**Kick-off memo: vertical vacuum furnace with graphite heaters**

Heat treaters of carbon and ceramic parts are moving to large rings and plates that their present furnaces can't take. They need a vertical vacuum furnace with graphite heaters.

**The charge**
- Up to 1,900 mm across, 900 mm high and 1,300 kg with fixtures.
- Two people set it with the hall crane. They must reach it from at least three sides.
- One charge a day.

**The process**
- Up to 1,900 °C, within ±15 °C through the charge.
- Vacuum of 10 Pa or better, or argon at up to 0.5 bar above atmosphere.

**The site**
- A bay of 6.2 x 8.2 m with 6.2 m clear height, on a flat slab. No pit.
- The hall crane, also used for erection, lifts 8 t.
- Supplies: 400 V three-phase at 630 A; cooling water, 20 m³/h at 4 bar, through a G1 1/2 line; argon through a G1/2 line. There is no compressed air.

**Rules**
- Pressure parts to EN 13445.
- Guard-rails at least 1,000 mm high wherever people can fall from a working level (site rule).

**Business**
- Three furnaces a year.
- Works cost below €450,000 each.

**Our means**
We are a general plant builder. In house we have welding, painting, assembly, sheet work, turning, portal and small milling, plate and tube bending, stress relief, sawing and a router. Our regular suppliers cover castings, forgings, extrusions, gears, spinning, moulded plastics and rubber, printed parts, pressed vessel parts, graphite, switchgear, pumps and drives.

Please come back with a layout, the main sizes, and a plain list of what is met, missed or still to be tested.

The designer's answer:

## What the lid has to withstand

A 1,900 mm charge inside heaters and insulation leads to a chamber about 3.1 m across, so the closure sets the forces. On a seal of 3.11 m mean diameter (7.6 m²):

- Vacuum closes the lid with 1 bar x 7.6 m² = 760 kN.
- Argon opens it. I set the relief valve at 0.7 bar, so the case is 532 kN.
- Lid, carriage, table and water are estimated at 5.4 t. I size for a 1.5 t charge, so the lift raises 68 kN. Squeezing the seal adds an estimated 53 kN: 121 kN in all.

## Getting the charge in without a pit

| Choice | Taken | Rejected, and why |
|---|---|---|
| Way in | Bottom lid, rolled out to a platform | Top lid: the charge hangs from a crane between graphite arcs with 115 mm each side, and nobody can reach it. Lifting bell: it moves the pump line and twelve power cables; the lid moves six |
| Lift | A screw leg on either side | Central jack: without telescoping, a 1,250 mm stroke won't fit under a lid whose underside is 774 mm above the floor |
| Holding the lid | Eight sliding jaws | The lift alone: 172 kN against 532 kN. Bolts: a daily job under the furnace |
| Insulation | 200 mm rigid graphite felt | Molybdenum shields: they take up carbon beside graphite and turn brittle |
| Flanges | Half rings rolled from flat bar | Forged 3.2 m rings: dear at three sets a year, against the cost aim |

The lid stands with its hearth at 1,530 mm, just below a 1,540 mm platform that surrounds it on three sides. It rolls 2,750 mm onto a lift table, which raises rails, carriage and lid together by 1,250 mm. That stroke is 145 mm of hearth above the rim, 900 mm of charge, 91 mm of jaw below the joint and 114 mm of clearance.

## Two screws that only pull

Each leg has a 50 x 10 ball screw hung from a thrust bearing, between two 170 mm columns. If the table lands on something, the screw rises instead of pushing down. One charge a day allows a slow lift: 160 s at 7.8 mm/s. A 1.5 kW motor then suffices: 10.2 N m x 30 x 0.5 (worm) x 2π x 0.9 / 10 mm = 86 kN a leg, 172 kN in all; the inverters allow 95 kN a leg at peak. Encoders stop both legs if they differ by 2 mm. A safety nut follows each lift nut.

## Jaws that slide without load

The jaws move while the flanges lie metal to metal, with 1.1 mm of play, so small air cylinders can drive them. Each jaw then holds 532 / 8 = 67 kN. Taking its weakest section as 34 mm beside the relief by 80 mm between the bridge's grooves, bending and tension add up to about 190 MPa. That suits quenched and tempered 42CrMo4, which yields above 500 MPa. With no air on site, the furnace carries its own compressor.

The play costs seal squeeze. The 12 mm cord in a 9 mm groove is squeezed 3 mm under vacuum, but only 1.9 mm when argon pushes the lid onto the jaws.

## A cold wall round a hot zone

The wall is double: a 15 mm shell, 24 mm of water and a 6 mm jacket. Water is reduced to 2 bar and blows off at 2.5 bar, so with vacuum inside the shell sees about 3.5 bar from outside. Hoop stress is 0.35 x 1,540 / 15 = 36 MPa. Buckling governs, not strength.

Side, roof and bottom each have their own heater, transformer and controller, so that the temperature can be evened out: 180, 90 and 90 kW. The bottom heater has 24 strips on six fixed arcs. Free links join their inner ends, so they can grow toward the axis.

The hearth has six graphite beams, 30 x 70 mm, which lie on a middle post and on outer posts at 700 mm radius. With 1.5 t shared by their middles, each sees 2,450 N x 666 mm / 4 / 24,500 mm³ = 17 MPa, so the charge must rest on all six. No graphite grade is chosen yet; weak ones break at about that stress, so a stronger one must be specified. The middle post only stands in its socket. A wide ring that bears only beyond the outer posts would lift it and tip the beams, so such a ring needs a stiff plate under it.

## Making three a year

No piece justifies tooling. Most are cut from stock and welded.

| Pieces | Material | Process, and what it asks |
|---|---|---|
| Frame, track, carriage, platform | S235 box section and plate | Sawn or laser-cut, welded; plain cuts |
| Shell and jacket | 304 plate | Rolled; ports bored through both walls after welding |
| Flanges | 304 flat bar | Rolled, welded, turned; stock left on faces |
| Saddle floors and roofs; lift head plates | S235 plate | Milled, welded, stress-relieved, then bored |
| Columns; bushes | S235 tube; CuSn12 | Turned |
| Jaws, lid guides | 42CrMo4 | Milled |
| Axles; wheels | 42CrMo4; C45 | Turned |
| Heaters, leads, hearth | Graphite | Routed from plate or turned from rod |
| Power stems; their bushes; their caps | Copper; PTFE; phenolic laminate | Turned |
| Cabinet panels | DC01 sheet | Laser-cut, folded |
| Walkway floor | Polycarbonate | Routed |

**Bought, among others:** dished heads, felt, pumps, valves, transformers, switchgear, motors, gearboxes, ball screws, bearings, cylinders, seals and carbon-composite screws.

## Erecting with an 8 t crane

1. Weld and anchor the frame.
2. Bring in the lift table, then the two preassembled legs; shim them.
3. Lay the track.
4. Build the chamber with its insulation and heaters, and lower it onto the deck.
5. Fit guides, jaws and instruments.
6. Set the carriage with its built-up lid on the track.
7. Add pumps, cabinet, water stand, transformers, ladder, platform and console.
8. Lay the remaining cables and hoses, and test the interlocks.

## Check against the brief

| Target | Verdict |
|---|---|
| 1,900 x 900 mm charge | Met: 2,130 mm between side arcs, 1,105 mm under the roof heater's bolts, 114 mm under the open jaws |
| 1,300 kg | Not shown at 1,500 kg until the hearth's graphite grade is fixed, for charges that bear inside the hearth's outer posts; missed for rings that bear only beyond them, unless they stand on a stiff plate. Lift to be load-tested |
| Reach from three sides | Met: 840 mm from charge to rail posts at left and right, 910 mm in front |
| One charge a day | Handling met, about 3 min each way. Cooling missed by estimate: to reach 300 °C the charge sheds 1,300 kg x 1.9 kJ/kg K x 1,600 K = 4 GJ, which at some 40 kW through the felt takes 27 h. A gas cooler must be added; heating and cooling times to be tested |
| 1,900 °C, ±15 °C | To be tested; heaters laid out for 2,100 °C, felt rated 2,200 °C |
| 10 Pa | To be tested |
| Argon at 0.5 bar | Jaws met at 0.7 bar; sealing to be tested, as squeeze falls to 16% |
| Bay and height | Met: 5.47 x 7.40 x 5.59 m, and 5.7 m wide with doors open |
| No pit | Met |
| 8 t crane | Chamber estimated at 6.1 t; to be weighed. Its crown rises to 5 m to pass the deck: hook height to be asked |
| 630 A | With 3% lost in transformers and thyristors, 391 kW / (√3 x 400 V) = 564 A; holds if the power factor stays above 0.90, to be tested; if not, cap the heaters |
| Water | At 18 m³/h, 360 kW warms it by 17 K. By estimate the circuits don't pass that at 2 bar: the stems take 4.3 m³/h, and the rest, at 6.7 m/s in the chamber's two 19 mm lines, uses up 2 bar in the hoses. They should pass 12 m³/h, which 360 kW warms by 26 K: enough, but to be tested |
| Water and argon lines | Met: G1 1/2 and G1/2 |
| No compressed air | Met by the compressor |
| EN 13445 | To be confirmed; I estimate 3.5 bar allowed on the shell, so there is no margin: the water's relief valve opens fully about 10% above its setting, at 3.75 bar on the shell. Stiffen the shell or set the valve lower, and calculate all pressure parts |
| Guard-rails 1,000 mm | Missed. The platform's outer rails just meet it, tolerance aside; the walkway's are 945 mm; the 2.8 m deck has none; the platform has none at its cut-out, which is open when the lid is away, or toward the frame |
| €450,000 | Not costed. Rolled flanges, bought heads and sawn sections serve it |

Other weak spots, to be cured before release:

- The power stems on chamber and lid are bare, at 36 V or less.
- At full lift the carriage's transformer stops 89 mm under the deck beam. Laser scanners watch the floor there; no fence closes the gap.

## Next changes

The model that follows has none of these yet. All eight hold up its release.

1. Raise the walkway's rails by at least 55 mm and the platform's by their tolerance, and put 1,000 mm rails on the deck's open edges and the platform's edge toward the frame.
2. Close the platform's cut-out with 1,000 mm gates, interlocked so that none opens while the lid is away, and the lid can't roll away while one is open.
3. Pin the middle post into its socket. The pin, the hearth's screw and the beams have to be worked out for 1.5 t on the beams' tips; until then wide rings need the plate.
4. Put insulating covers over all 18 power stems.
5. Fence off the space behind the frame where the transformer rises, with an interlocked gate. The ladder must stay free.
6. Add a gas cooler that brings the charge down to 300 °C in time for one charge a day.
7. Specify a graphite grade for the hearth that bears 17 MPa in bending with a safe margin.
8. Stiffen the shell or set the water's relief valve lower, and calculate all pressure parts.

design.py (build123d, millimetres) builds the pieces and their assembly, and ends with product, the parts list, where each made piece names the folder of its shop programs. Its other words: bodies: what moves as one, the first standing still; joins: how the copies of a body hold; joints: a tree, each at 0 in the pose drawn; stops: copies that meet at the end of a range; couples: gears, screws, belts and cables; cables: drawn only; order: each copy with the way it comes from, and how far; show: about six seconds of the product at work; stands: false if it is held, hung or bolted down; mounted: what a wall, door or bench holds; carries: the load of its use; yearly: how many are made in a year; spec: the ratings, loads, sizes and flows of such a product; drives: what moves each axis; tools: tool points with their payload; harnesses: wires and cables with their ends, holds and runs, cut to length. Part 1 of 11:

FILE: design.py
"""Vertical bottom-loading vacuum furnace with graphite heaters; work zone 2000 across and 1000 high.

The chamber's axis is z. The track runs along y. The lid stands rolled out at the loading platform.
Box sections are (width, height, wall), tubes (outside, wall). Angles count from +x.
"""

from math import asin, atan, atan2, cos, degrees, hypot, radians, sin, sqrt, tan

from build123d import *


# ---------------------------------------------------------------- sizes: main frame
FRAME_AT = 1740  # legs, beams and lift screws from the axis
LEG, DECK_BEAM, FLOOR_BEAM = (180, 180, 8), (180, 200, 8), (180, 100, 8)
FRAME_IN, FRAME_OUT = FRAME_AT - LEG[0] / 2, FRAME_AT + LEG[0] / 2
DECK_Z, DECK_T, DECK_HALF, DECK_HOLE_R = 2800, 6, 1840, 1615
BEAM_TOP = DECK_Z - DECK_T
BEAM_UNDER = BEAM_TOP - DECK_BEAM[1]
BRACE, BRACE_AT = (100, 100, 5), 1900  # under the deck's corners
BRACE_L = 2 * (FRAME_IN * sqrt(2) - BRACE_AT)
KNEE_W, KNEE_H, KNEE_T, KNEE_OUT = 110, 260, 10, 74
ANCHOR_LUG, ANCHOR_HOLE = (120, 120, 20), 22
PAD_T, CHAMBER_PAD_T = 20, 25  # tapped pads for the lift and the chamber
CLEAT = (100, 100, 15)  # seats for the transformer frame and the ladder

# ---------------------------------------------------------------- sizes: travels and load
TRAVEL, LIFT_STROKE = 2750, 1250
LID_Y = -TRAVEL
PAYLOAD_KG = 1500

# ---------------------------------------------------------------- sizes: lift leg (x outward from its screw)
COLUMN_D, COLUMN_WALL, COLUMN_Y, COLUMN_RECESS, COLUMN_CIRCLE = 170, 20, 370, 5, 150
SOLE, LIFT_PAD_W, LIFT_BOLTS = (200, 1080, 20), 160, (100, 1000)
SOLE_Z, SOLE_SPOT_FACE = FLOOR_BEAM[1] + PAD_T, (36, 2)
SOLE_TOP = SOLE_Z + SOLE[2]
HEAD_W, HEAD_PLATE_T, HEAD_POST_H, HEAD_WALL, HEAD_CAP_T = 200, 40, 112, 10, 15
HEAD_SHIM_T, SETTING_HOLE = 8, 22  # the shim is chosen at erection and the holes let the leg be set plumb
HEAD_TOP = BEAM_UNDER - PAD_T - HEAD_SHIM_T
HEAD_Z = HEAD_TOP - HEAD_CAP_T - HEAD_POST_H - HEAD_PLATE_T
SADDLE_W, SADDLE_L, SADDLE_Z, SADDLE_TOP = 350, 970, 310, 745
SADDLE_PLATE_T, SADDLE_FACE_T, SADDLE_WALL = 30, 25, 10
SADDLE_GAP = SADDLE_TOP - SADDLE_Z - 2 * SADDLE_PLATE_T
BUSH_D, BUSH_L, BUSH_PLAY = 190, 60, 0.5
WIPER, WIPER_LIP, WIPER_SQUEEZE = (180, 7), 3, 1.2
NIPPLE_THREAD, NIPPLE_THREAD_L, GREASE_WAY, GREASE_GROOVE, NUT_NIPPLE_Z = (10, 1), 5.5, 4, (5, 1.5), 49  # DIN 71412 A
SCREW_D, SCREW_LEAD, SCREW_JOURNAL = 50, 10, 40  # rolled ball screw 50x10, held by its motor's brake
SCREW_LOCK_NUT = (58, 14)
NUT_D, NUT_FLANGE, NUT_FLANGE_T, NUT_CIRCLE, NUT_ABOVE, NUT_BELOW = 75, 120, 25, 98, 80, 65
SAFETY_NUT_L, WEAR_GAP, NUT_DOG, WEAR_WINDOW_D = 60, 4, (12, 10), 70  # the nut is worn out when the gap is down to 3
SCREW_BUSH, THRUST_BEARING, THRUST_SUNK = (40, 50, 25), (40, 68, 19), 10  # ISO 2795 and 51208
SCREW_RISE, SCREW_WAY_D, HEAD_WINDOW = 130, 70, (150, 70)  # the screw can rise out of its gearbox
THRUST_Z = HEAD_Z + HEAD_PLATE_T - THRUST_SUNK
LIFT_STOP_D, LIFT_STOP_AT = 40, (-50, 220)
# Worm boxes 075 and 063 with an IEC 90L brake motor and an IEC 80 motor, B14
LIFT_BOX = dict(centres=75, foot=86, top=205, length=172, width=112, holes=(120, 90), hole=11.5, foot_t=10, hub=120, bore=28, spigot=95, circle=115, flange_at=112.5, worm=36)
TRAVEL_BOX = dict(centres=63, foot=72, top=174, length=144, width=103, holes=(100, 85), hole=8.5, foot_t=8, hub=112, bore=25, spigot=80, circle=95, flange_at=95, worm=30)
LIFT_MOTOR = dict(flange=140, d=174, length=345, box_top=134, box=98, shaft=24, socket=-1)
TRAVEL_MOTOR = dict(flange=120, d=156, length=237, box_top=124, box=98, shaft=19, socket=1)
LIFT_RATIO, TRAVEL_RATIO = 30, 80
LIFT_BOX_Z = SOLE_TOP + LIFT_BOX["width"] / 2
TORQUE_LUG = (160, 120, 20)
DRIVE_KEY, WHEEL_KEY = (8, 7, 80), (14, 9, 50)  # DIN 6885
DRIVE_KEY_SUNK, WHEEL_KEY_SUNK, WHEEL_KEYWAY = 4, 5.5, 3.8

# ---------------------------------------------------------------- sizes: track and lift table
GAUGE = 2000
TRACK_BEAM, TRACK_TOP, RAIL = (100, 120, 8), 235, (40, 20)
TRACK_UNDER, RAIL_TOP = TRACK_TOP - TRACK_BEAM[1], TRACK_TOP + RAIL[1]
TIE, TIE_Z = (80, 80, 4), 165
TABLE_HALF, RAIL_GAP = 1620, 5
TRACK_FROM, TRACK_TO = -3886, -TABLE_HALF - RAIL_GAP
TRACK_TIES, TRACK_FEET = (-3840, -1700), (-3850, -2500, -1900)
TABLE_TIES, TABLE_FEET = (-1580, 1580), (-1500, 1500)
TRACK_END = (100, 195, 12)
FOOT_BOSS, LEVEL_FOOT_D, LEVEL_STUD = (60, 60, 40), 80, 20
LEVEL_ANCHOR_PITCH = 54
BUFFER_D, BUFFER_L, BUFFER_Z, DOCK_BUFFER_Z = 40, 30, 288, 268
TABLE_BEAM, TABLE_BEAM_Y, TABLE_SIDE_X = (100, 200, 8), 400, 1490
TABLE_PLATE_W, TABLE_PLATE_T, TABLE_PLATE_TOP = 170, 20, 715
TABLE_SHIM_H, TABLE_SHIM_T = 330, 6  # chosen at erection
TABLE_END = FRAME_AT - SADDLE_W / 2 - TABLE_SHIM_T - TABLE_PLATE_T
TABLE_UNDER = TRACK_TOP - TABLE_BEAM[1]
TABLE_BOLT_Y, TABLE_BOLT_Z = 62, (400, 660)
TABLE_GUSSET_L, TABLE_GUSSET_H, TABLE_GUSSET_T, TABLE_GUSSET_Y = 285, 465, 10, 29

# ---------------------------------------------------------------- sizes: carriage (y from the lid's axis)
CARRIAGE_BEAM, CARRIAGE_TOP, CARRIAGE_FROM, CARRIAGE_TO, CARRIAGE_CAP_T = (100, 160, 8), 430, -1094, 1490, 12
CARRIAGE_UNDER = CARRIAGE_TOP - CARRIAGE_BEAM[1]
CARRIAGE_BAR, CARRIAGE_BARS, TAIL_TO = (100, 100, 5), (-360, 360, 1420), 2264  # two bearers run back from the last bar under the transformer, well inside the ladder
TAIL_FROM = CARRIAGE_BARS[2] + CARRIAGE_BAR[0] / 2
AXLES, AXLE_D, AXLE_HALF, WHEEL_SHRINK = (-600, 600), 50, 1127, 0.06  # the rear one bears the transformer's end and is driven
WHEEL_D, WHEEL_FLANGE_D, WHEEL_W, SWEEPER_SLOT = 140, 160, 68, 50
GUIDE_TREAD, WIDE_TREAD = RAIL[0] + 0.5, RAIL[0] + 6  # the left wheels guide; the right ones leave room for the welded gauge
AXLE_Z, WHEEL_SLOT = RAIL_TOP + WHEEL_D / 2, (WHEEL_W + 6, WHEEL_FLANGE_D + 20, 8)
AXLE_IN_BEAM = AXLE_Z - CARRIAGE_UNDER - CARRIAGE_BEAM[1] / 2
CHEEK_L, CHEEK_TOP_L, CHEEK_UNDER, CHEEK_OVER, CHEEK_T = 360, 220, 65, 175, 20
BEARING_FLANGE, BEARING_BOLT_PITCH, BEARING_HOLE = (197, 115, 16), 157, 19  # UCFL210
BEARING_HUB_H, BEARING_RING_D, BEARING_RING_Z = 40, 62.5, (3, 54.6)
BEARING_OUT = CARRIAGE_BEAM[0] / 2 + CHEEK_T  # from the wheel, on either side
TRAVEL_BOX_X, TORQUE_ARM_L, TORQUE_ARM_T, TORQUE_BUSH, TORQUE_BOSS_D = -1190, 150, 6, (36, 14), 30
POST_AT, POST, POST_H, POST_CAP, LID_PAD_T, LID_FOOT_T, POST_BOLT_AT = 1000, (100, 100, 6), 102, (170, 170, 20), 25, 15, 62
LID_LEG_Z = CARRIAGE_TOP + POST_H + POST_CAP[2] + LID_PAD_T + LID_FOOT_T
DOCK_PLATE = (80, 165, 20)

# ---------------------------------------------------------------- sizes: chamber and lid
FLANGE_R, FLANGE_BORE_R, FLANGE_T, LID_FLANGE_T = 1600, 1500, 60, 50
FLANGE_SEAM = 15  # each flange is two rolled half rings, butt-welded at this angle and turned as one
FLANGE_LAND_R = 1577  # the jaws bear outside it; land, rim and sealing face are turned after welding
LID_TOP = 1385
LID_UNDER = LID_TOP - LID_FLANGE_T
FLANGE_Z = LID_TOP + LIFT_STROKE
SEAL_R, SEAL_CORD, SEAL_GROOVE = 1555, 12, (15, 9)
JACKET_R, JACKET_T, SHELL_R, SHELL_T, HEAD_T = 1570, 6, 1525, 15, 20  # the inner walls bear 3.5 bar from outside
SHELL_Z, SHELL_TOP = FLANGE_Z + FLANGE_T, 4190
JACKET_SEAM = 45  # the jacket closes round the shell in two halves
WALL_DEPTH = JACKET_R - SHELL_R  # from the jacket's skin to the vacuum
KNUCKLE_R, LID_R = 250, 1540  # torispherical heads: the crown's radius is their diameter
BAFFLE_W, BAFFLE_T, BAFFLE_SPAN, BAFFLES = JACKET_R - JACKET_T - SHELL_R - SHELL_T - 0.25, 20, 340, ((3170, -90), (3450, 90), (3700, -90))  # height, start; the jacket closes onto them
FOOT_W, FOOT_T, FOOT_GUSSET_H, FOOT_GUSSET_T, FOOT_GUSSET_TOP = 280, 20, 360, 12, 60
FOOT_Z, FOOT_BOLTS = BEAM_TOP + CHAMBER_PAD_T, [(x, y) for x in (1690, 1780) for y in (-70, 70)]
FOOT_PAD_L = 190
CABLE_CLEAT, CABLE_CLEAT_Z, CABLE_CLEATS, CABLE_CLEAT_START = (55, 55, 25), 4120, 16, 11.25
CLEAT_SLOT = (25, 15)
HOSE_CLEAT, HOSE_CLEAT_SLOT = (60, 35, 10), (12, 5)
LID_LEG_T, LID_LEG_FOOT, LID_LEG_IN, LID_LEG_OUT = 25, 140, 1230, 1570

# Ports on the wall: angle, height
SIDE_ANGLES, SIDE_Z = range(30, 390, 60), 3810
ROOF_ANGLES, ROOF_Z = range(10, 370, 60), 3950
WALL_PROBE, WALL_SIGHT, GAS_PORTS = (-48, 3255), (-69, 3050), ((-34, 3090), (-26, 3090))
MAIN_ANGLE, BYPASS_ANGLE, LINE_Z = -30, -20, 2910
# The water comes in low at the rear, winds up between the baffles and rises over the head; a duct inside the jacket takes it from the crown down to the outlets
WATER_RISER_ANGLE, WATER_IN_Z, WATER_OUT_Z, INLET_SPREAD, OUTLET_SPREAD, ARGON_PORT = 78.5, 2860, 4000, 2, 1, (112, 3090)
WATER_PORTS = [(WATER_RISER_ANGLE + side * spread, z) for spread, z in ((INLET_SPREAD, WATER_IN_Z), (OUTLET_SPREAD, WATER_OUT_Z)) for side in (-1, 1)]
JACKET_DRAIN = (130, 2722)
CROWN_DUCT, CROWN_DUCT_Z, CROWN_DUCT_MOUTH_R, CROWN_DUCT_GAP = (15, 100, 1.5), BAFFLES[-1][0] + BAFFLE_T, 60, 0.1
# Ports on the head: angle, radius
HEAD_PROBES, HEAD_SIGHT = ((105, 940), (90, 910)), (65, 890)
# The lid's water comes in at its lowest point, spreads to the six holes in a baffle ring, and runs round under the flange to the outlet. A screw in the rim lets the air out
LID_OUTLET_ANGLE, LID_OUTLET_DIP = 66, 9
LID_BAFFLE, LID_BAFFLE_R, LID_BAFFLE_DROP, LID_BAFFLE_HOLE = 15, 1504, 67, 9
LID_BLEED_ANGLE, LID_BLEED_R, LID_BLEED_WAY, BLEED_THREAD, BLEED_THREAD_L = 90, 1525, 8, (10, 1), 10
PORT_IN, STUB_IN, PORT_FLANGE_Z, PORT_FACE, PORT_PLAY = 88, 60, 20, 35, 0.1  # from the jacket's skin
PORT_NECK = 30  # on the sloping heads the ports stand further out, so that a torch gets under their flanges
WATER_STUB, GAS_STUB_D, STUB_FACE, WATER_STUB_END, GAS_THREAD_Z = (35, 8), 32, 30, 44, 9

# Power feedthroughs. Stem, bush and lead are put together on the bench, go in from outside, and are held by an insulating screw cap
LARGE_FEED = dict(sleeve=80, bore=64, flange=100, cap=115, stem=40, head=85, head_l=95, collar=96, ring=70, nut=58, lead=60)
SMALL_FEED = dict(sleeve=70, bore=54, flange=76, cap=88, stem=30, head=60, head_l=80, collar=72, ring=60, nut=48, lead=50)
FEED_BUSH_T, FEED_BUSH_IN, FEED_COLLAR_T, FEED_LEAD_AT, FEED_THREAD_L, FEED_PITCH, FEED_PLAY = 12, 58, 6, 115, 40, 1.5, 0.25
FEED_SEAT, FEED_THREAD_Z, LEAD_BORE_L = PORT_FACE + FEED_BUSH_T, -90, FEED_THREAD_L + 8
FEED_CAP_Z, FEED_CAP_TOP, FEED_CAP_PITCH, FEED_CAP_THREAD_TO = PORT_FLANGE_Z + 1, FEED_SEAT + FEED_COLLAR_T + 10, 2, PORT_FACE + 3
CONTACT_NUT_H, SPANNER_PIN = 16, (6, 5)
RING_CORD, RING_GROOVE = 3, (4, 2.3)
# A water-cooled cable comes ready-made: a hose 32 x 26 round a hollow rope of 185 mm2 (260 with its voids) on a PTFE tube 10 x 8.
# The tube feeds the stem's dip tube with 4 l/min, and 190 mm2 stay free round the rope for the return. Its end seats with an O-ring on a spot face
CABLE_D, CABLE_SOCKET, CABLE_THREAD, CABLE_THREAD_L, CABLE_SPOT_FACE, CABLE_WATER_D, CABLE_RETURN_AT = 32, 26, (24, 1.5), 12, (32, 5), 5, 8.5
WATER_BORE, WATER_BORE_END, STEM_PLUG_THREAD, STEM_PLUG_L, STEM_PLUG_HEAD = 14.5, 20 - FEED_LEAD_AT - FEED_THREAD_L, (16, 1.5), 12, (22, 4)
DIP_TUBE, DIP_TUBE_LAND = (8, 1), 3

FELT_T, FELT_R, FELT_GAP = 200, 1180, 10  # rigid graphite felt; the gap is kept round live graphite
FLOOR_R, FLOOR_TOP, TRAY_T = 1245, 1335, 6
TRAY_Z = FLOOR_TOP - FELT_T - TRAY_T
FELT_Z, ROOF_FELT_Z = FLOOR_TOP + LIFT_STROKE + 2, 4030
CAGE_R, CAGE_T, CAGE_RING_R, CAGE_RING_T = FELT_R + FELT_T + 1, 3, 1255, 6
HANGERS, HANGER, CAGE_LUG, HANGER_BOLT_R, HANGER_Z = 4, (96, 90, 20), (100, 80, 20), 1445, 2647
HANGER_BUSH_D, HANGER_BUSH_FLANGE, HANGER_PLAY, CAGE_GROWTH = 24, (50, 6), 0.5, 12  # the hot cage slides outward on its bushes
SIDE_HEATER_R, ROD_D, ROD_L, ROD_THREAD, ROD_ANGLES, SIDE_ARC_SPAN = 1100, 28, 970, 20, (-15, 15), 34
# Each heater is a delta: six arcs on the leads, and six free links that join the strips or rods of one arc to those of the next, so that all can grow
HEATER_R, ARC_W, ARC_T, ARC_SPAN, BAR_ANGLES = 1000, 70, 35, 49, (-22.5, -7.5, 7.5, 22.5)
BAR_W, BAR_T, BAR_FROM, BAR_TO = 50, 8, 225, 1030
# The strips narrow at their tips, so that neighbouring links stand 25 apart when cold and 16 at 2100 C; the roof's sectors stand 28 and 20 apart
BAR_TIP_W, INNER_LINK_W, INNER_LINK_T, INNER_LINK_SPAN, ROOF_BAR_FROM = 34, 64, 20, 53.5, 300
INNER_LINK_R = BAR_FROM + INNER_LINK_W / 2
STRIP_SCREW, STRIP_SCREW_HEAD, LEAD_PAD = (12, 25), (20, 7, 8), (110, 8)  # carbon composite, drawn up to 2.5 kN; head: diameter, height, key
LINK_SPAN, LINK_ROOT_R, LINK_SLIT = 60, 7, 12
BAR_SCREW, BAR_SCREW_FLANGE, FOOT_ANGLES = (20, 40), (56, 6), (-15, 15)  # the roof heater's: carbon composite, drawn up to 7 kN
BOTTOM_HEATER_Z, LEAD_FLAT, LEAD_FLAT_L = 1390, 5, ARC_W + 10
HEARTH_TOP, HEARTH_R, HEARTH_BEAM, HEARTH_POST_R, HEARTH_POST_D, HEARTH_SLOT = 1530, 900, (30, 70), 700, 80, 50
HEARTH_CAP, HEARTH_CAP_RIM, HEARTH_CAP_SUNK, HEARTH_NOTCH_R = (120, 23), (15, 6), (36, 11), 6.5  # it hooks over the beams' inner ends
STOOL, STOOL_H, SPIGOT_L, HEARTH_PLAY = (100, 15), 60, 40, 0.2  # short sockets, which the dish keeps cool
TRAY_HUB, SKIRT_R, SKIRT_T, SKIRT_HOLE = (140, 3), 850, 3, 120  # the tray is fast only at its hub, and slides on its skirt as it grows
LID_SENSOR_R, LID_PROBE_TIP, LID_PROBE_HEAD = 560, 1460, 60  # the lid's thermocouple ends between the heater's bars and the load

# Lid clamps: they hold the lid against the argon with its seal squeezed by 1.9. They slide without load, while the flanges lie metal to metal
CLAMP_ANGLES = [45 + 90 * k + side * 15 for k in range(4) for side in (-1, 1)]
CLAMP_STROKE, JAW_W, JAW_BACK, JAW_LIP, JAW_GRIP, JAW_RELIEF = 40, 100, 45, 40, 20, 11
JAW_OVER, JAW_UNDER, JAW_SET_BACK = 0.3, 0.8, 6  # play at the two flanges, and room for a lid that stands off centre
JAW_THROAT, JAW_NECK, JAW_FLOAT = FLANGE_R + 2 + CLAMP_STROKE, 80, 0.5
CLAMP_Z, CLAMP_SEAT_R = FLANGE_Z + FLANGE_T / 2, FLANGE_R - 2
CLAMP_BRIDGE_H, CLAMP_BRIDGE_T, CLAMP_CHEEK_T, CLAMP_FOOT_T, CLAMP_CORNER_R, CLAMP_BOLT_Y, CLAMP_BRIDGE_W = 40, 20, 12, 10, 7, 70, 164
# Four tapered guides on the chamber's flange centre the rising lid before it reaches jaws or insulation
GUIDE_ANGLES, GUIDE_W, GUIDE_SEAT_R, GUIDE_T = (38, 142, 218, 322), 50, FLANGE_R - 1, 28
GUIDE_PLAY, GUIDE_STRAIGHT, GUIDE_TAPER, GUIDE_TIP = 2, 25, (30, 80), 9
# Round air cylinders 25, ISO 6432
AIR_TUBE, AIR_CAP, AIR_NOSE, AIR_ROD, AIR_ROD_OUT, AIR_DEAD, AIR_ROD_NUT = 26.5, 30, 22, 10, 28, 64, (17, 5)
AIR_PORT_FROM, FORK_L, FORK_OUT, FORK_ANGLE = 8.5, 22, 22, 50  # push-in Y fittings in the G1/8 ports
CLAMP_NOSE_R = JAW_THROAT + JAW_BACK + AIR_ROD_NUT[1] + AIR_ROD_OUT

# Withdrawing thermocouples and sight ports (z from the jacket's skin)
PROBE_D, PROBE_STROKE, PROBE_SLEEVE, PROBE_FLANGE, PROBE_CIRCLE, PROBE_RING = 10, 150, 40, 80, 64, 27
PROBE_COLUMN_D, PROBE_TOP, PROBE_BRACKET_T, PROBE_OFFSET, PROBE_YOKE_T = 45, 280, 20, 55, 12
PROBE_YOKE_Z = PROBE_TOP + AIR_ROD_OUT + AIR_ROD_NUT[1]
WALL_PROBE_IN, ROOF_PROBE_IN, ROD_SEAL_SEAT, PROBE_WAY, PROBE_GUIDE_L = 420, 660, (15, 4), 16, 65
SIGHT_RING, SIGHT_GASKET_T, SIGHT_GASKET_GAP = 49, 1.5, 1.2
SIGHT_TUBE_D, SIGHT_TUBE_COLLAR, SIGHT_TUBE_PLAY, SIGHT_WELL_END = 55, (70, 15), 0.3, 5
SIGHT_SLEEVE, SIGHT_BORE, SIGHT_FLANGE, SIGHT_CIRCLE, SIGHT_FACE, SIGHT_GLASS = 60, 40, 120, 98, 45, (60, 10)
SIGHT_COVER_T, SIGHT_BOSS_H, PYROMETER_D, PYROMETER_L = 12, 35, 50, 110
GLASS_Z, PYROMETER_THREAD = SIGHT_FACE - SIGHT_GLASS[1] - SIGHT_GASKET_GAP, (40, 1.5)

# ---------------------------------------------------------------- sizes: vacuum system
# Clamp flanges with a 15 degree back (KF, ISO 2861, and its large sizes), and the screws of their clamps
KF125 = dict(rim=161, recess=127.2, tube=130, bore=124, stub=100, ring=133, screw=8)
KF63 = dict(rim=87, recess=70.2, tube=76.1, bore=70.1, stub=100, ring=73, screw=6, hinged=102)
KF40 = dict(rim=55, recess=41.2, tube=45, bore=41, stub=30, ring=42, screw=6, hinged=70)
KF25 = dict(rim=40, recess=26.2, tube=28, bore=24, stub=30, ring=28, screw=5, hinged=55)
KF_RIM_T, JOINT_GAP, COLLAR_WALL, COLLAR_W, COLLAR_GAP, COLLAR_LUG = 3, 4, 7, 18, 2, 10
HINGED_W, HINGED_LUG, HINGED_EYE = 16, (18, 9), 10
NOZZLE_JOINT, VALVE_JOINTS, BYPASS_JOINT = 1622, (2270, 2374), 1955  # radii of the joints' middles
VENT_R, GAUGE_R, RELIEF_R = 1980, 2000, 2110
GAUGE_HEADER, GAUGE_HEADER_SPAN, GAUGE_PLACES, GAUGE_FACE = (40, 2), (55, 285), (165, 250), 43
BRANCH_FROM, VENT_FACE, RELIEF_FACE = 58, 90, 230
ANGLE_VALVE_A, ANGLE_VALVE_L = 88, 200
TRAP_R, TRAP_L, TRAP_W, TRAP_CHAMFER, TRAP_T, TRAP_END_T = 2600, 248, 200, 30, 4, 6
BASKET_D, BASKET_SPIGOT_L, BASKET_WINDOW, BASKET_FLAT = 116, 20, (170, 70), 66
TRAP_RIM_T, TRAP_MOUTH, TRAP_CIRCLE = 20, 140, 200  # the end is a cover on an O-ring
BELLOWS_D, BELLOWS_CUFF = 170, 114.3
STAY_D, STAY_AT, STAY_GAP = 20, (120, 135), 18  # radius and angle on the booster's flange
FORELINE_D, FORELINE_FOLDS = 92, 10
BOOSTER_X, BOOSTER_Y = TRAP_R * cos(radians(MAIN_ANGLE)), TRAP_R * sin(radians(MAIN_ANGLE))
BOOSTER_Z, BOOSTER_UP, BOOSTER_DOWN = 2247, 185, 225
BOOSTER_FLANGE, BOOSTER_FLANGE_T, BOOSTER_CIRCLE, BOOSTER_BORE, BOOSTER_RING = 265, 18, 225, 150, 165  # DN150
ADAPTER_NECK, ADAPTER_H = 180, 70
STAND_X, STAND_Y, STAND_TOP = (1880, 2920), (-1800, -960), 1860
STAND_LEG, STAND_RIM, STAND_RAIL, SHELF_Z, LEG_FOOT = (100, 100, 4), (100, 50, 3), (80, 80, 4), 1070, (160, 160, 10)
LEG_ANCHOR_HOLE, LEG_ANCHOR_AT = 12, 64
PUMP_BED_X, PUMP_BED_Y, PUMP_BED_T = (1990, 2810), (-1730, -720), 10
PUMP_Z, PUMP_PITCH, PUMP_INLET_X, PUMP_INLET_Z, PUMP_EXHAUST = SHELF_Z + PUMP_BED_T, 450, 65, 690, (-100, 460)
PUMP_X = (BOOSTER_X - PUMP_INLET_X, BOOSTER_X - PUMP_INLET_X + PUMP_PITCH)
PUMP_FEET = [(x, y) for x in (-120, 120) for y in (-200, 480)]
PORTAL_X, PORTAL_Y, PORTAL_POST, PORTAL_BAR_T, SEAT_T = sum(PUMP_X) / 2, (-1435, -1125), (50, 50, 3), 30, 20
FILTER_SUNK = 14  # the oil filter's screws in the portal bar
SEAT_Z = BOOSTER_Z - BOOSTER_DOWN - SEAT_T
FILTER_Y = (-1340, -1220)
BEARER_H, BEARER_T, BEARER_EAR_W, BEARERS_X, SEAT_BOLTS_Y, SEAT_EDGE = 80, 25, 50, (-150, 75), (-290, 170), 30  # from the booster's axis
BYPASS_Z, BYPASS_RUN, BYPASS_BEND, BYPASS_HEADING = 2680, 500, 200, -33
EXHAUST_Y, EXHAUST_X, EXHAUST_END, EXHAUST_BEND, EXHAUST_HOLE = -1620, 1950, -1420, 70, 35
COMPRESSOR_AT = (2330, -1490)

# ---------------------------------------------------------------- sizes: transformers and their frame
RACK_TOP, RACK_X, RACK_Y, RACK_INNER_Y = 2750, 2780, (-530, 1870), (-400, 1830)
RACK_LEG, RACK_BEAM, RACK_BAR, RACK_END_BAR_Y, RACK_CLEATS_Y = (100, 100, 5), (100, 80, 4), (80, 80, 4), -310, (100, 1450)
RACK_UNDER = RACK_TOP - RACK_BEAM[1]
SIDE_CASE, SIDE_CASE_AT = (660, 1085, 1060), (2382, 107)
SMALL_CASE, ROOF_CASE_AT, BOTTOM_CASE_Y = (566, 980, 785), (2434, 1465), 1980
CASE_FOOT_H, CASE_FOOT_Y, CASE_BOLT_X = 40, 300, 200
SOCKET_HOLE = 30  # a socket reaches the bolts through the tubes' far wall
TERMINAL_PITCH, TERMINAL_OUT, TERMINAL_Z, COVER_HOLE = 130, 70, 340, 50  # on the back; the cover's holes pass the cables' ferrules
TERMINAL_COVER, TERMINAL_COVER_Z, TERMINAL_COVER_T, COVER_EAR = (130, 746, 125), 295, 3, 25  # out from the case, along it, high
PRIMARY_BOX, PRIMARY_BOX_Z, ELBOW_Z, ELBOW_L, ELBOWS_FROM_END = (260, 110, 220), 300, 260, 45, (40, 100)

# ---------------------------------------------------------------- sizes: cabinet, console, water stand
CABINET_X, CABINET_Y, BAY, CABINET_TOP, SHEET_T = (2020, 2620), 160, 800, 2020, 2
SKID, SKID_X, SILL, PLINTH = (150, 80, 6), (1880, 2640), (50, 50, 3), (60, 120, 3)
CABINET_Z = SKID[0] + PLINTH[1] + SHEET_T
CABINET_H, CABINET_D = CABINET_TOP - CABINET_Z, CABINET_X[1] - CABINET_X[0]
CABINET_RAIL, MULLION, ROOF_H = (30, 30, 2), (60, 30, 2), 15
FILTER_CUT, FILTER_RIM, FILTER_AT, FAN = 224, 15.5, (2440, 710), (150, 100)
# Air comes in low at both ends and leaves over the thyristors: 650 m3/h carry off 2.7 kW at 11 K
VENT_CUT, VENT_X, VENTS_Z, EXHAUST_FAN = 292, 2420, (560, 1800), (250, 130)  # in the far side
INLET_HOOD, INLET_HOOD_T = (330, 450, 90), 1.5  # open only downward
DOOR_T, DOOR_GAP, DOOR_EDGE, HINGE_EDGE, HINGE_OUT, LOCK_EDGE = 20, 2, 16, 8, 20, 55
CAM_W, CAM_T, CAM_RAMP = 30, 8, (12, 7)
INTERLOCK_BAR, INTERLOCK_PITCH, INTERLOCK_Z = (150, 36, 8), 110, 400
DOOR_W, DOOR_H, HINGE_Z = BAY - DOOR_EDGE - 3, CABINET_H - 8, (380, 890, 1400, 1910)
MOUNTING_PLATE, MOUNTING_RAIL, DOOR_GASKET = (680, 1600, 6), (30, 20, 2), (15, 25)
EARTH_STUD_IN, EARTH_STUD_Z, EARTH_STUD_FLANGE, EARTH_STRAP_L = 100, 1250, (14, 3), 400
CONSOLE_X, CONSOLE_Y, CONSOLE_PLINTH_H, CONSOLE_TOP, CONSOLE_TOP_H, CONSOLE_LIP = (2100, 2680), (-3290, -2490), 70, 960, 40, 22
CONSOLE_D, CONSOLE_W = CONSOLE_X[1] - CONSOLE_X[0], CONSOLE_Y[1] - CONSOLE_Y[0]
CONSOLE_H = CONSOLE_TOP - SHEET_T - CONSOLE_PLINTH_H
CONSOLE_DOOR_W, CONSOLE_DOOR_H, CONSOLE_HINGE_Z = CONSOLE_W - DOOR_EDGE - 3, 835, (200, 790)
MONITOR_AT, KEYBOARD_AT, STOP_AT, DESK_SCREW_Y = (2300, -2850), (2510, -2990), (2590, -2570), 80
WATER_X, WATER_Y, WATER_TUBE, HEADER = (1950, 2630), (1880, 2300), (40, 40, 2), (60, 60)
SUPPLY_BOX, SUPPLY_BOX_Y, SUPPLY_END_T, SUPPLY_END_DROP = (200, 100, 10), 2295, 8, 180  # the end plates reach down the legs as brackets
RETURN_Z, SUPPLY_Z, WATER_LEG_H, WATER_TIE_Z = 1150, 295, 340, 815
WATER_BRANCHES, BRANCH_PITCH, VALVE_ROW_Y = 5, 80, 2238
WATER_VALVE_L, FLOW_SWITCH_L, WATER_WAY = 76, 190, WATER_STUB[0] - 2 * WATER_STUB[1]
HEADER_BORE, HEADER_BORE_DROP, HEADER_PORT_L, HEADER_END_WALL = 36, 4, 22, 20  # a wall of 16 takes the branches' threads
RELIEF_AT, REDUCER_AT, AIR_VENT_X = (2530, 2245), (2425, 2330), 2560
DIAL_D, DIAL_T, DIAL_Z, DIAL_TICKS = 63, 30, 185, 21
REDUCER_BODY, REDUCER_Z = (100, 100, 150), 30
RELIEF_WAY, REDUCER_INLET = 25, 55

# ---------------------------------------------------------------- sizes: switchgear (width, height, depth)
PANEL_X = CABINET_X[0] + MOUNTING_RAIL[1] + MOUNTING_PLATE[2]
BREAKER, CONTACTOR, LARGE_THYRISTOR, SMALL_THYRISTOR, EARTH_BAR = (210, 260, 130), (210, 220, 200), (250, 440, 270), (160, 300, 250), (60, 80, 120)
POLE_PITCH, LINK_BAR, LINK_SUNK, LINK_DEPTH, UNIT_EAR, TAP_BLOCK = 70, (40, 120, 10), 25, 40, (20, 6), (80, 50, 20)
LINK_GAP, LINK_ROOM = LINK_BAR[1] - 2 * LINK_SUNK, 0.6  # the open terminals take a bar at the top of its tolerance
POWER_Y, BREAKER_Z, SMALL_THYRISTORS_Y, MAINS_DEPTHS = 1160, 680, (1420, 1610), (65, 100)
SHROUD, SHROUD_WALL, SHROUD_BARB, SHROUD_LAP, SHROUD_SLOT = (217, LINK_GAP - 1, 100), 3, 0.6, 10, (6, 45)
ROTARY_DRIVE, ISOLATOR_SHAFT_D, ISOLATOR_HOLE, ISOLATOR_PLATE, ISOLATOR_SCREW_Y = (120, 130, 60), 10, 22, (76, 76, 14), 28
ISOLATOR_X = PANEL_X + BREAKER[2] + ROTARY_DRIVE[2] / 2
ISOLATOR_Z, ISOLATOR_DRIVE, ISOLATOR_EARS = 1400, (90, 40, 45), (30, 76, 2)  # the handle sits in the dry end, and works the breaker by a push-pull cable
CONTACTOR_Z = BREAKER_Z + (BREAKER[1] + CONTACTOR[1]) / 2 + LINK_GAP
THYRISTOR_TOP = CONTACTOR_Z + CONTACTOR[1] / 2 + LINK_GAP + LARGE_THYRISTOR[1]
# Top-hat rail TS35x7.5, EN 60715. Units, terminals and the ducts' slots stand on a grid of modules
DIN_RAIL, DIN_RAIL_FLOOR, RAIL_SCREW_END, RAIL_UNIT_BACK = (35, 7.5, 1), 27, 60, 4
MODULE, ROW_Y, ROW_L, SHORT_ROW_L, ROWS_Z = 18, 530, 590, 260, (1750, 1305, 800)
WIRING_DUCT, UPRIGHT_DUCT_L, DUCT_SLOT, DUCTS_Z, POWER_DEPTH, SIGNAL_DEPTH = (60, 80, 2), 940, 13, (1530, 1080), 25, 58
LINE_BREAKERS, SUPPLY_UNIT, STARTER, CONTROLLER, SAFETY_RELAY = (24 * MODULE, 90, 75), (4 * MODULE, 125, 130), (45, 200, 150), (12 * MODULE, 125, 125), (45, 100, 120)
MOTOR_TERMINALS, SIGNAL_TERMINALS, STARTERS_AT = (5 * MODULE, 100, 100), (7 * MODULE, 100, 115), (-14, -11, -8)
INVERTER, INVERTER_PITCH, INVERTER_EAR = (73, 200, 165), 100, 12
ENTRY_CUT, ENTRY_Z, ENTRY_PITCH, FIELD_ENTRY_Y, FIELD_BUNDLES = (112, 36), 324, 34, 370, (23.5, 20.5, 22)
POWER_CUT, CORE_D, PRIMARY_PITCH, PRIMARY_SIZES, CORE_PITCH = (300, 80), {240: 27, 120: 20, 70: 16, 35: 13}, 85, (240, 70, 70), 36

# ---------------------------------------------------------------- sizes: drives' cables and air supply
FLOOR_DUCT, DUCT_Y, DUCT_MOUTH = (60, 100, 3), 640, 250
TROUGH, TROUGH_Z, TROUGH_TO = (48, 36, 2), 50, 230
CABLE_POST, CABLE_POSTS = (40, 40, 3), ((1690, 1500), (1740, -1250))
MAST, MAST_BEND, MAST_Y, MAST_H, MAST_OUT, MAST_TIP, MAST_DIP, MAST_HEADING = (33.7, 3.2), 150, 1280, 800, 310, 160, 70, 90
HOSE_RAIL_L, HOSE_RAIL_Z, WATER_CLEATS_Z, SMALL_HOSE_D, OIL_HOSE_D = 900, 2540, (3150, 3620), 20, 12
ARM_Z, ARM_OUT, ARM_TIP, ARM_DIP = 2450, 500, 200, 70
LID_HOSE_X, CARRIAGE_BUNDLE = 30, 14
MOTOR_CABLE_D, LIFT_CABLE_D, AIR_HOSE_D, SUPPLY_HOSE_D, WATER_HOSE_D, SOCKET_L, LOOP_D, LOOP_L = 8.5, 11, 6, 10, 26, 20, 60, 2800
EARTH_BOSS, GROMMET_D, GROMMET_BORE, GROMMET_AT, DESK_HOLE = (40, 40, 15), 25, 13.5, (-2700, 150), 40
# Inductive limit switches M18x1
SWITCH_D, SWITCH_L, SWITCH_GAP, SWITCH_LEAD = 18, 80, 4, 10
SWITCH_POST, SWITCH_POST_X, SWITCH_POST_Y, SWITCH_FROM_HEEL = (50, 6), 1780, 548, 30  # clear of the carriage's loop
SWITCH_TIES_Z, TIE_HOLE = (170, 700, 1250, 1830), 8
STOP_BOX, STOP_EARS, STOP_SCREW_Y, BAY_STOP_Z, PLATFORM_STOP_Z = (70, 70, 55), (35, 110, 4), 45, 1500, 2400  # emergency stops at the lift's open side, on the platform and at the ladder
# Safety laser scanners watch the floor: behind and left of the frame, under the platform, and inside the frame
SCANNER, SCANNER_WINDOW, SCANNER_EARS, SCANNER_PAD, SCANNER_PAD_Z = (100, 100, 45), (84, 35), (140, 30, 4), (200, 140, 8), 20
SCANNER_REAR_X, SCANNER_BAY_Y, SCANNER_SCREW_X = -1870, -1350, 60
TRAVEL_SWITCH, SWITCH_BRACKET, FLAG, FLAG_Z, FLAG_GAP = (840, 1805), (50, 40, 200, 4), (130, 136, 8), 287, 6
DOCK_SWITCH_X, DOCK_SWITCH_PITCH, DOCK_FLAG = 420, 130, (100, 8)  # the first starts the creep; the flag covers both only within 3 of the axis
SWITCH_NUT, SWITCH_REACH = (24, 4), SWITCH_POST_Y + SWITCH_POST[1] / 2 - SADDLE_L / 2 - SWITCH_GAP  # from the face to the nut's seat
DOOR_SWITCH_REACH = MULLION[1] + DOOR_GAP + DOOR_T - SHEET_T - SWITCH_GAP
VALVE_BLOCK, VALVE_BLOCK_Z, VALVE_PAD, VALVE_PORT_PITCH = (140, 220, 80), 1850, (100, 280, 15), 30
HOSE_CLEAT_Z, HOSE_CLEAT_ANGLES, RISER_ANGLE, RISER_CLEATS_Z = 2752, (-42, -18, 18, 42, 72, 108, 138, 162, 198, 222, 252, 288), 101.25, (3000, 3850)

# ---------------------------------------------------------------- sizes: platform, stairs and ladders
PLATFORM_HALF, PLATFORM_Y, PLATFORM_Z, PLATFORM_T = 1840, (-4660, -1860), 1540, 6
RAIL_POST, PLATFORM_BEAM, TOP_RAIL, MID_RAIL = (50, 50, 3), (50, 80, 3), (50, 25, 2), (30, 20, 2)
HANDRAIL_Z, MID_RAIL_Z, TOE_H, TOE_T = PLATFORM_Z + 1000, 2115, 100, 3
CUTOUT_R, CUTOUT_Y, JOIST_Y, STAIR_W = 1040, -2900, -4000, 850
POST_X = PLATFORM_HALF - RAIL_POST[0] / 2
POST_Y = (PLATFORM_Y[0] + RAIL_POST[0] / 2, sum(PLATFORM_Y) / 2, PLATFORM_Y[1] - RAIL_POST[0] / 2)
GATE_Y = PLATFORM_Y[0] + STAIR_W - RAIL_POST[0] / 2
SIDE_BAY, FRONT_BAY, GATE_BAY = POST_Y[1] - POST_Y[0] - RAIL_POST[0], POST_X - RAIL_POST[0], POST_Y[2] - GATE_Y - RAIL_POST[0]
PLATFORM_UNDER = PLATFORM_Z - PLATFORM_T
RISE, GOING, TREADS, TREAD, NOSE_X = 220, 225, 6, (240, 35, 5), 2085
STRINGER, STAIR_RAIL, STAIR_END, STAIR_POST_Z, NEWEL_H, STAIR_BOLT_Z = (100, 50, 3), (30, 40, 2), 3270, 1310, 1190, (1700, 2200)
STAIR_SLEEVE = (16, 2)
STRINGER_Z, STAIR_RAILS_Z = 95, (1155, 730)  # their middles at the newel
STAIR_SLOPE = degrees(atan(RISE / GOING))
STAIR_RUN = STAIR_END - PLATFORM_HALF - 2 * RAIL_POST[0]
STEPS_X, STEPS_FOOT_Y, STEPS_HEAD_Y, STEPS_TOP, STEPS_RISE, STEPS_STILE, STEPS_TREAD = (1130, 1780), -2328, -1858, 2760, 245, (50, 25, 2), (120, 30, 5)
STEPS_LEAN = degrees(atan((STEPS_HEAD_Y - STEPS_FOOT_Y) / (STEPS_TOP - PLATFORM_Z)))
LADDER_X, LADDER_Y, LADDER_TOP, STILE, RUNG, RUNG_PITCH, FIRST_RUNG, RUNGS = (975, 1675), 2005, 5590, (50, 50, 3), (30, 30, 3), 300, 280, 15  # its distance from the deck, which leaves 150 for the toes
LADDER_FOOT, LADDER_LUG = (80, 120, 10), (50, 140, 10)
CABLE_REST, CABLE_REST_L, CABLE_REST_Z = (20, 20, 2), 360, 4070  # it carries two cables past the ladder
SCREEN, SCREEN_Y, SCREEN_Z, LADDER_STOP_Y = (500, 25, 3), 2100, (200, 2400), 2270  # it keeps a climber's arms from the carriage
SCREEN_X = LADDER_X[0] - STILE[0] / 2
HOOP, HOOP_Y, HOOP_PITCH, HOOPS, STRAP, STRAP_Y = (40, 5), LADDER_Y + 350, 900, 4, (50, 5), LADDER_Y + 290
HOOP_R, HOOP_LEG = (LADDER_X[1] - LADDER_X[0] + STILE[0]) / 2 + HOOP[1], HOOP_Y - LADDER_Y + 15  # the legs lap onto the stiles
WALKWAY_Z, WALKWAY_T, WALKWAY_POST, WALKWAY_FROM = 4645, 20, (40, 40, 3), 1037
WALKWAY_LEVELS = (WALKWAY_Z - WALKWAY_T - RUNG[1] / 2, 5085, LADDER_TOP - RUNG[1] / 2)
WALKWAY_HALF = 520
WALKWAY_OFFSET = (LADDER_Y - STILE[0] / 2 - LADDER_X[0]) / sqrt(2) - WALKWAY_HALF  # the walkway runs in at 45 degrees, this far beside the axis
WALKWAY_CORNER = (LADDER_X[1], LADDER_X[1] - STILE[0] / 2 + (WALKWAY_OFFSET - WALKWAY_HALF) * sqrt(2))
WALKWAY_POST_Z, WALKWAY_PIN_D = 4585, 33.7
END_RAILS_IN, FLOOR_FROM = (15, -5, -5), WALKWAY_FROM + 12  # the lowest end rail stands inward, under the floor's edge
FLOOR_HALF, FLOOR_PLAY, FLOOR_NOTCH_R = 522, 10, 7  # the clear floor has room to grow round the posts

# ---------------------------------------------------------------- sizes: standard fasteners, by thread
HEX_HEAD = {6: (10, 4), 8: (13, 5.3), 10: (16, 6.4), 12: (18, 7.5), 16: (24, 10), 20: (30, 12.5)}  # across flats, height
NUT_H = {10: 8.4, 12: 10.8, 16: 14.8, 20: 18}
CAP_HEAD = {5: (8.5, 4), 6: (10, 5), 8: (13, 6), 10: (16, 8)}  # diameter, key
CLEAR = {5: 5.5, 6: 6.6, 8: 9, 10: 11, 12: 13.5, 16: 17.5, 20: 22}
G_HALF, G_THREE_QUARTERS, G_ONE, G_ONE_AND_A_HALF = (20.96, 1.814), (26.44, 1.814), (33.25, 2.309), (47.8, 2.309)  # pipe threads, ISO 228: diameter, pitch

# ---------------------------------------------------------------- places
EAST, WEST, NORTH, SOUTH, UP, DOWN = (1, 0, 0), (-1, 0, 0), (0, 1, 0), (0, -1, 0), (0, 0, 1), (0, 0, -1)
LOW, HIGH = (Align.CENTER, Align.CENTER, Align.MIN), (Align.CENTER, Align.CENTER, Align.MAX)
FLIP, SIDES = Rot(180, 0, 0), (-1, 1)


def at(x, y, z, way=UP, across=None):
    """A place whose own z points along way; unless across gives its own x, its own y stays upward."""
    level = Vector(UP).cross(Vector(way))
    return Plane((x, y, z), x_dir=across or (level if level.length else EAST), z_dir=way).location


def turn(angle):
    return Rot(0, 0, angle)


def lifted(z):
    return Pos(0, 0, z)


def radial(angle, z, r=JACKET_R):
    """A place whose own z points away from the axis."""
    return turn(angle) * at(r, 0, z, EAST)


def around(count, place, start=0):
    return [turn(start + 360 * k / count) * place for k in range(count)]


def within(frames, *places):
    return [frame * place for frame in frames for place in places]


def raised(places, z):
    return [lifted(z) * place for place in places]


def spots(points, z, way=UP):
    return [at(x, y, z, way) for x, y in points]


def polar(r, angle):
    return r * cos(radians(angle)), r * sin(radians(angle))


def grid(dx, dy):
    return [(sx * dx / 2, sy * dy / 2) for sx in SIDES for sy in SIDES]


def circle(d, count, start=0):
    return [polar(d / 2, start + 360 * k / count) for k in range(count)]


def dome(radius, r, inset=0):
    """Height of a dished head's crown over its rim at r, inset from its skin."""
    return sqrt((2 * radius - inset) ** 2 - r**2) - sqrt((2 * radius - KNUCKLE_R) ** 2 - (radius - KNUCKLE_R) ** 2)


# ---------------------------------------------------------------- features
def outline(points, plane=Plane.XY):
    with BuildSketch(plane) as sketch:
        Polygon(*points, align=None)
    return sketch.sketch


def boss(d, z0, z1, xy=(0, 0), mode=Mode.ADD):
    with Locations((*xy, min(z0, z1))):
        Cylinder(d / 2, abs(z1 - z0), align=LOW, mode=mode)


def bores(d, z0, z1, points=((0, 0),)):
    with Locations(*[(*p, min(z0, z1)) for p in points]):
        Cylinder(d / 2, abs(z1 - z0), align=LOW, mode=Mode.SUBTRACT)


def cross_holes(d, length, *places):
    """Holes along each place's own z, half the length each way."""
    with Locations(*places):
        Cylinder(d / 2, length, mode=Mode.SUBTRACT)


def block(xs, ys, zs, mode=Mode.ADD):
    with Locations((sum(xs) / 2, sum(ys) / 2, sum(zs) / 2)):
        Box(abs(xs[1] - xs[0]), abs(ys[1] - ys[0]), abs(zs[1] - zs[0]), mode=mode)


def rod(d, place, z0, z1, mode=Mode.ADD):
    with Locations(place * lifted(min(z0, z1))):
        Cylinder(d / 2, abs(z1 - z0), align=LOW, mode=mode)

def ring_groove(bore, z, way=-1):
    """The face groove for an O-ring of that bore."""
    r, (wide, deep) = (bore + RING_CORD) / 2, RING_GROOVE
    revolve(outline([(r - wide / 2, z), (r + wide / 2, z), (r + wide / 2, z + way * deep), (r - wide / 2, z + way * deep)], Plane.XZ), axis=Axis.Z, mode=Mode.SUBTRACT)


def mitres(length, start, end):
    for z, angle, keep in ((0, start, Keep.TOP), (length, end, Keep.BOTTOM)):
        split(bisect_by=Plane((0, 0, z), z_dir=(-sin(radians(angle)), 0, cos(radians(angle)))), keep=keep)


# ---------------------------------------------------------------- stock shapes
def box_tube(section, length, start=0, end=0, hole=0, holes=(), access=0):
    """A box section along z from 0, its width along x; a mitre moves the cut by its tangent times x. An access hole lies behind each hole's place."""
    w, h, wall = section
    with BuildPart() as piece:
        with BuildSketch(Plane.XY.offset(-w)):
            RectangleRounded(w, h, 2 * wall)
            RectangleRounded(w - 2 * wall, h - 2 * wall, wall, mode=Mode.SUBTRACT)
        extrude(amount=length + 2 * w)
        mitres(length, start, end)
        if holes:
            cross_holes(hole, 2 * max(w, h), *holes)
        for place in holes if access else ():
            rod(access, place, -max(w, h), 0, Mode.SUBTRACT)
    return piece.part


def round_tube(section, length, start=0):
    d, wall = section
    with BuildPart() as piece:
        boss(d, -d, length + d)
        if wall:
            bores(d - 2 * wall, -d, length + d)
        mitres(length, start, 0)
    return piece.part


def plate(size, hole=0, holes=()):
    """A rectangle round the origin, from z = 0 up."""
    with BuildPart() as piece:
        Box(*size, align=LOW)
        if holes:
            bores(hole, 0, size[2], holes)
    return piece.part


def cut_plate(points, thickness, hole=0, holes=()):
    with BuildPart() as piece:
        extrude(outline(points), amount=thickness, dir=UP)
        if holes:
            bores(hole, 0, thickness, holes)
    return piece.part


def ring(bore, d, thickness):
    with BuildPart() as piece:
        boss(d, 0, thickness)
        bores(bore, 0, thickness)
    return piece.part


def sector(r0, r1, height, span, start):
    with BuildPart() as piece:
        revolve(outline([(r0, 0), (r1, 0), (r1, height), (r0, height)], Plane.XZ.rotated((0, 0, start))), axis=Axis.Z, revolution_arc=span)
    return piece.part


def channel(w, h, t, length):
    """A folded U along z from 0: its back on y = 0, its flanges toward -y, bent at one thickness."""
    with BuildPart() as piece:
        with BuildSketch():
            RectangleRounded(w, 2 * h, 2 * t, align=(Align.CENTER, Align.MAX))
            with Locations((0, -t)):
                RectangleRounded(w - 2 * t, 2 * h - 2 * t, t, align=(Align.CENTER, Align.MAX), mode=Mode.SUBTRACT)
            Rectangle(w, h, align=(Align.CENTER, Align.MAX), mode=Mode.INTERSECT)
        extrude(amount=length)
    return piece.part


def tray(w, length, h, t):
    """A panel with four folded edges: its face on z = 0, the edges toward -z, the corners relieved."""
    with BuildPart() as piece:
        add(at(0, length / 2 - 2 * t, 0, SOUTH) * channel(w, h, t, length - 4 * t))
        add(at(2 * t - w / 2, 0, 0, EAST) * channel(length, h, t, w - 4 * t))
    return piece.part


def knuckle_angle(radius):
    """From the rim's plane up to where a torispherical head's knuckle meets its crown."""
    return 90 - degrees(asin((radius - KNUCKLE_R) / (2 * radius - KNUCKLE_R)))


def head_section(radius):
    """Half the section of the room under a head's skin."""
    x, z = polar(KNUCKLE_R, knuckle_angle(radius))
    with BuildSketch() as sketch:
        with BuildLine():
            RadiusArc((0, dome(radius, 0)), (radius - KNUCKLE_R + x, z), 2 * radius)
            RadiusArc((radius - KNUCKLE_R + x, z), (radius, 0), KNUCKLE_R)
            Polyline((radius, 0), (0, 0), (0, dome(radius, 0)))
        make_face()
    return sketch.sketch


def dished_head(radius, outer, inner, ports, seen=None):
    """A head standing on z = 0, between two insets from the jacket's skin, bored for its ports (x, y, sleeve)."""
    angle = knuckle_angle(radius)
    with BuildPart() as piece:
        with Locations((0, 0, dome(radius, 0) - 2 * radius)):
            Sphere(2 * radius - outer, rotation=(90, 0, -90))
            Sphere(2 * radius - inner, rotation=(90, 0, -90), mode=Mode.SUBTRACT)
            Cone(0, 3 * radius / tan(radians(angle)), 3 * radius, align=LOW, mode=Mode.INTERSECT)
        with BuildSketch(Plane.XZ):
            with Locations((radius - KNUCKLE_R, 0)):
                for inset, mode in ((outer, Mode.ADD), (inner, Mode.SUBTRACT)):
                    if inset == seen:
                        Circle(KNUCKLE_R - inset, mode=mode)
                    else:  # a knuckle that is shut in is drawn in six flats
                        Polygon((0, 0), *[polar(KNUCKLE_R - inset, angle * k / 6) for k in range(7)], align=None, mode=mode)
                Polygon((0, 0), (2 * KNUCKLE_R, 0), polar(2 * KNUCKLE_R, angle), align=None, mode=Mode.INTERSECT)
        revolve(axis=Axis.Z)
        for x, y, d in ports:
            bores(d + PORT_PLAY, 0, radius, [(x, y)])
    return piece.part


def rolled_wall(r, t, z0, z1, ports, half_from=None):
    """A rolled shell or half shell from z0 to z1, drawn from its lower edge, bored for its ports (angle, height, sleeve)."""
    with BuildPart() as piece:
        add(ring(2 * r, 2 * (r + t), z1 - z0) if half_from is None else sector(r, r + t, z1 - z0, 180, half_from))
        for angle, z, d in ports:
            cross_holes(d + PORT_PLAY, 60, radial(angle, z - z0, r))
    return piece.part


def bent_tube(section, corners, radius):
    d, wall = section
    with BuildPart() as piece:
        with BuildLine() as path:
            FilletPolyline(*corners, radius=radius)
        for edge in path.edges():
            with BuildSketch(Plane(edge @ 0, z_dir=edge % 0)):
                Circle(d / 2)
                Circle(d / 2 - wall, mode=Mode.SUBTRACT)
            sweep(path=edge)
    return piece.part


# ---------------------------------------------------------------- standard parts
def hexagon(flats, z0, z1, mode=Mode.ADD):
    with BuildSketch(Plane.XY.offset(z0)) as sketch:
        RegularPolygon(flats / 2, 6, major_radius=False)
    extrude(sketch.sketch, amount=z1 - z0, mode=mode)


def make_bolt(d, length):
    with BuildPart() as piece:
        hexagon(HEX_HEAD[d][0], 0, HEX_HEAD[d][1])
        boss(d, -length, 0)
    return piece.part


def make_flange_bolt():
    """M16x40, DIN 6921."""
    with BuildPart() as piece:
        revolve(outline([(0, 0), (17.5, 0), (17.5, 2.4), (10, 5.4), (0, 5.4)], Plane.XZ), axis=Axis.Z)
        hexagon(21, 0, 14.4)
        boss(16, -40, 0)
    return piece.part


# Shoulder screw, ISO 7379
SHOULDER_SCREW_D = 16  # shoulder diameter, h8
SHOULDER_SCREW_L = 40  # shoulder length, +0.25 / 0
SHOULDER_SCREW_M = 12  # thread, major diameter
SHOULDER_SCREW_PITCH = 1.75  # thread pitch
SHOULDER_SCREW_B = 18  # thread length below the shoulder, neck included
SHOULDER_SCREW_NECK = 9.57  # neck diameter between thread and shoulder
SHOULDER_SCREW_NECKW = 4  # neck length, without thread
SHOULDER_SCREW_RELIEF = 2  # grinding relief under the head, where the shoulder doesn't guide
SHOULDER_SCREW_HEAD = 24  # head diameter
SHOULDER_SCREW_K = 10  # head height
SHOULDER_SCREW_HEX = 8  # hexagon socket, across flats
SHOULDER_SCREW_SOCKET = 6.6  # socket depth
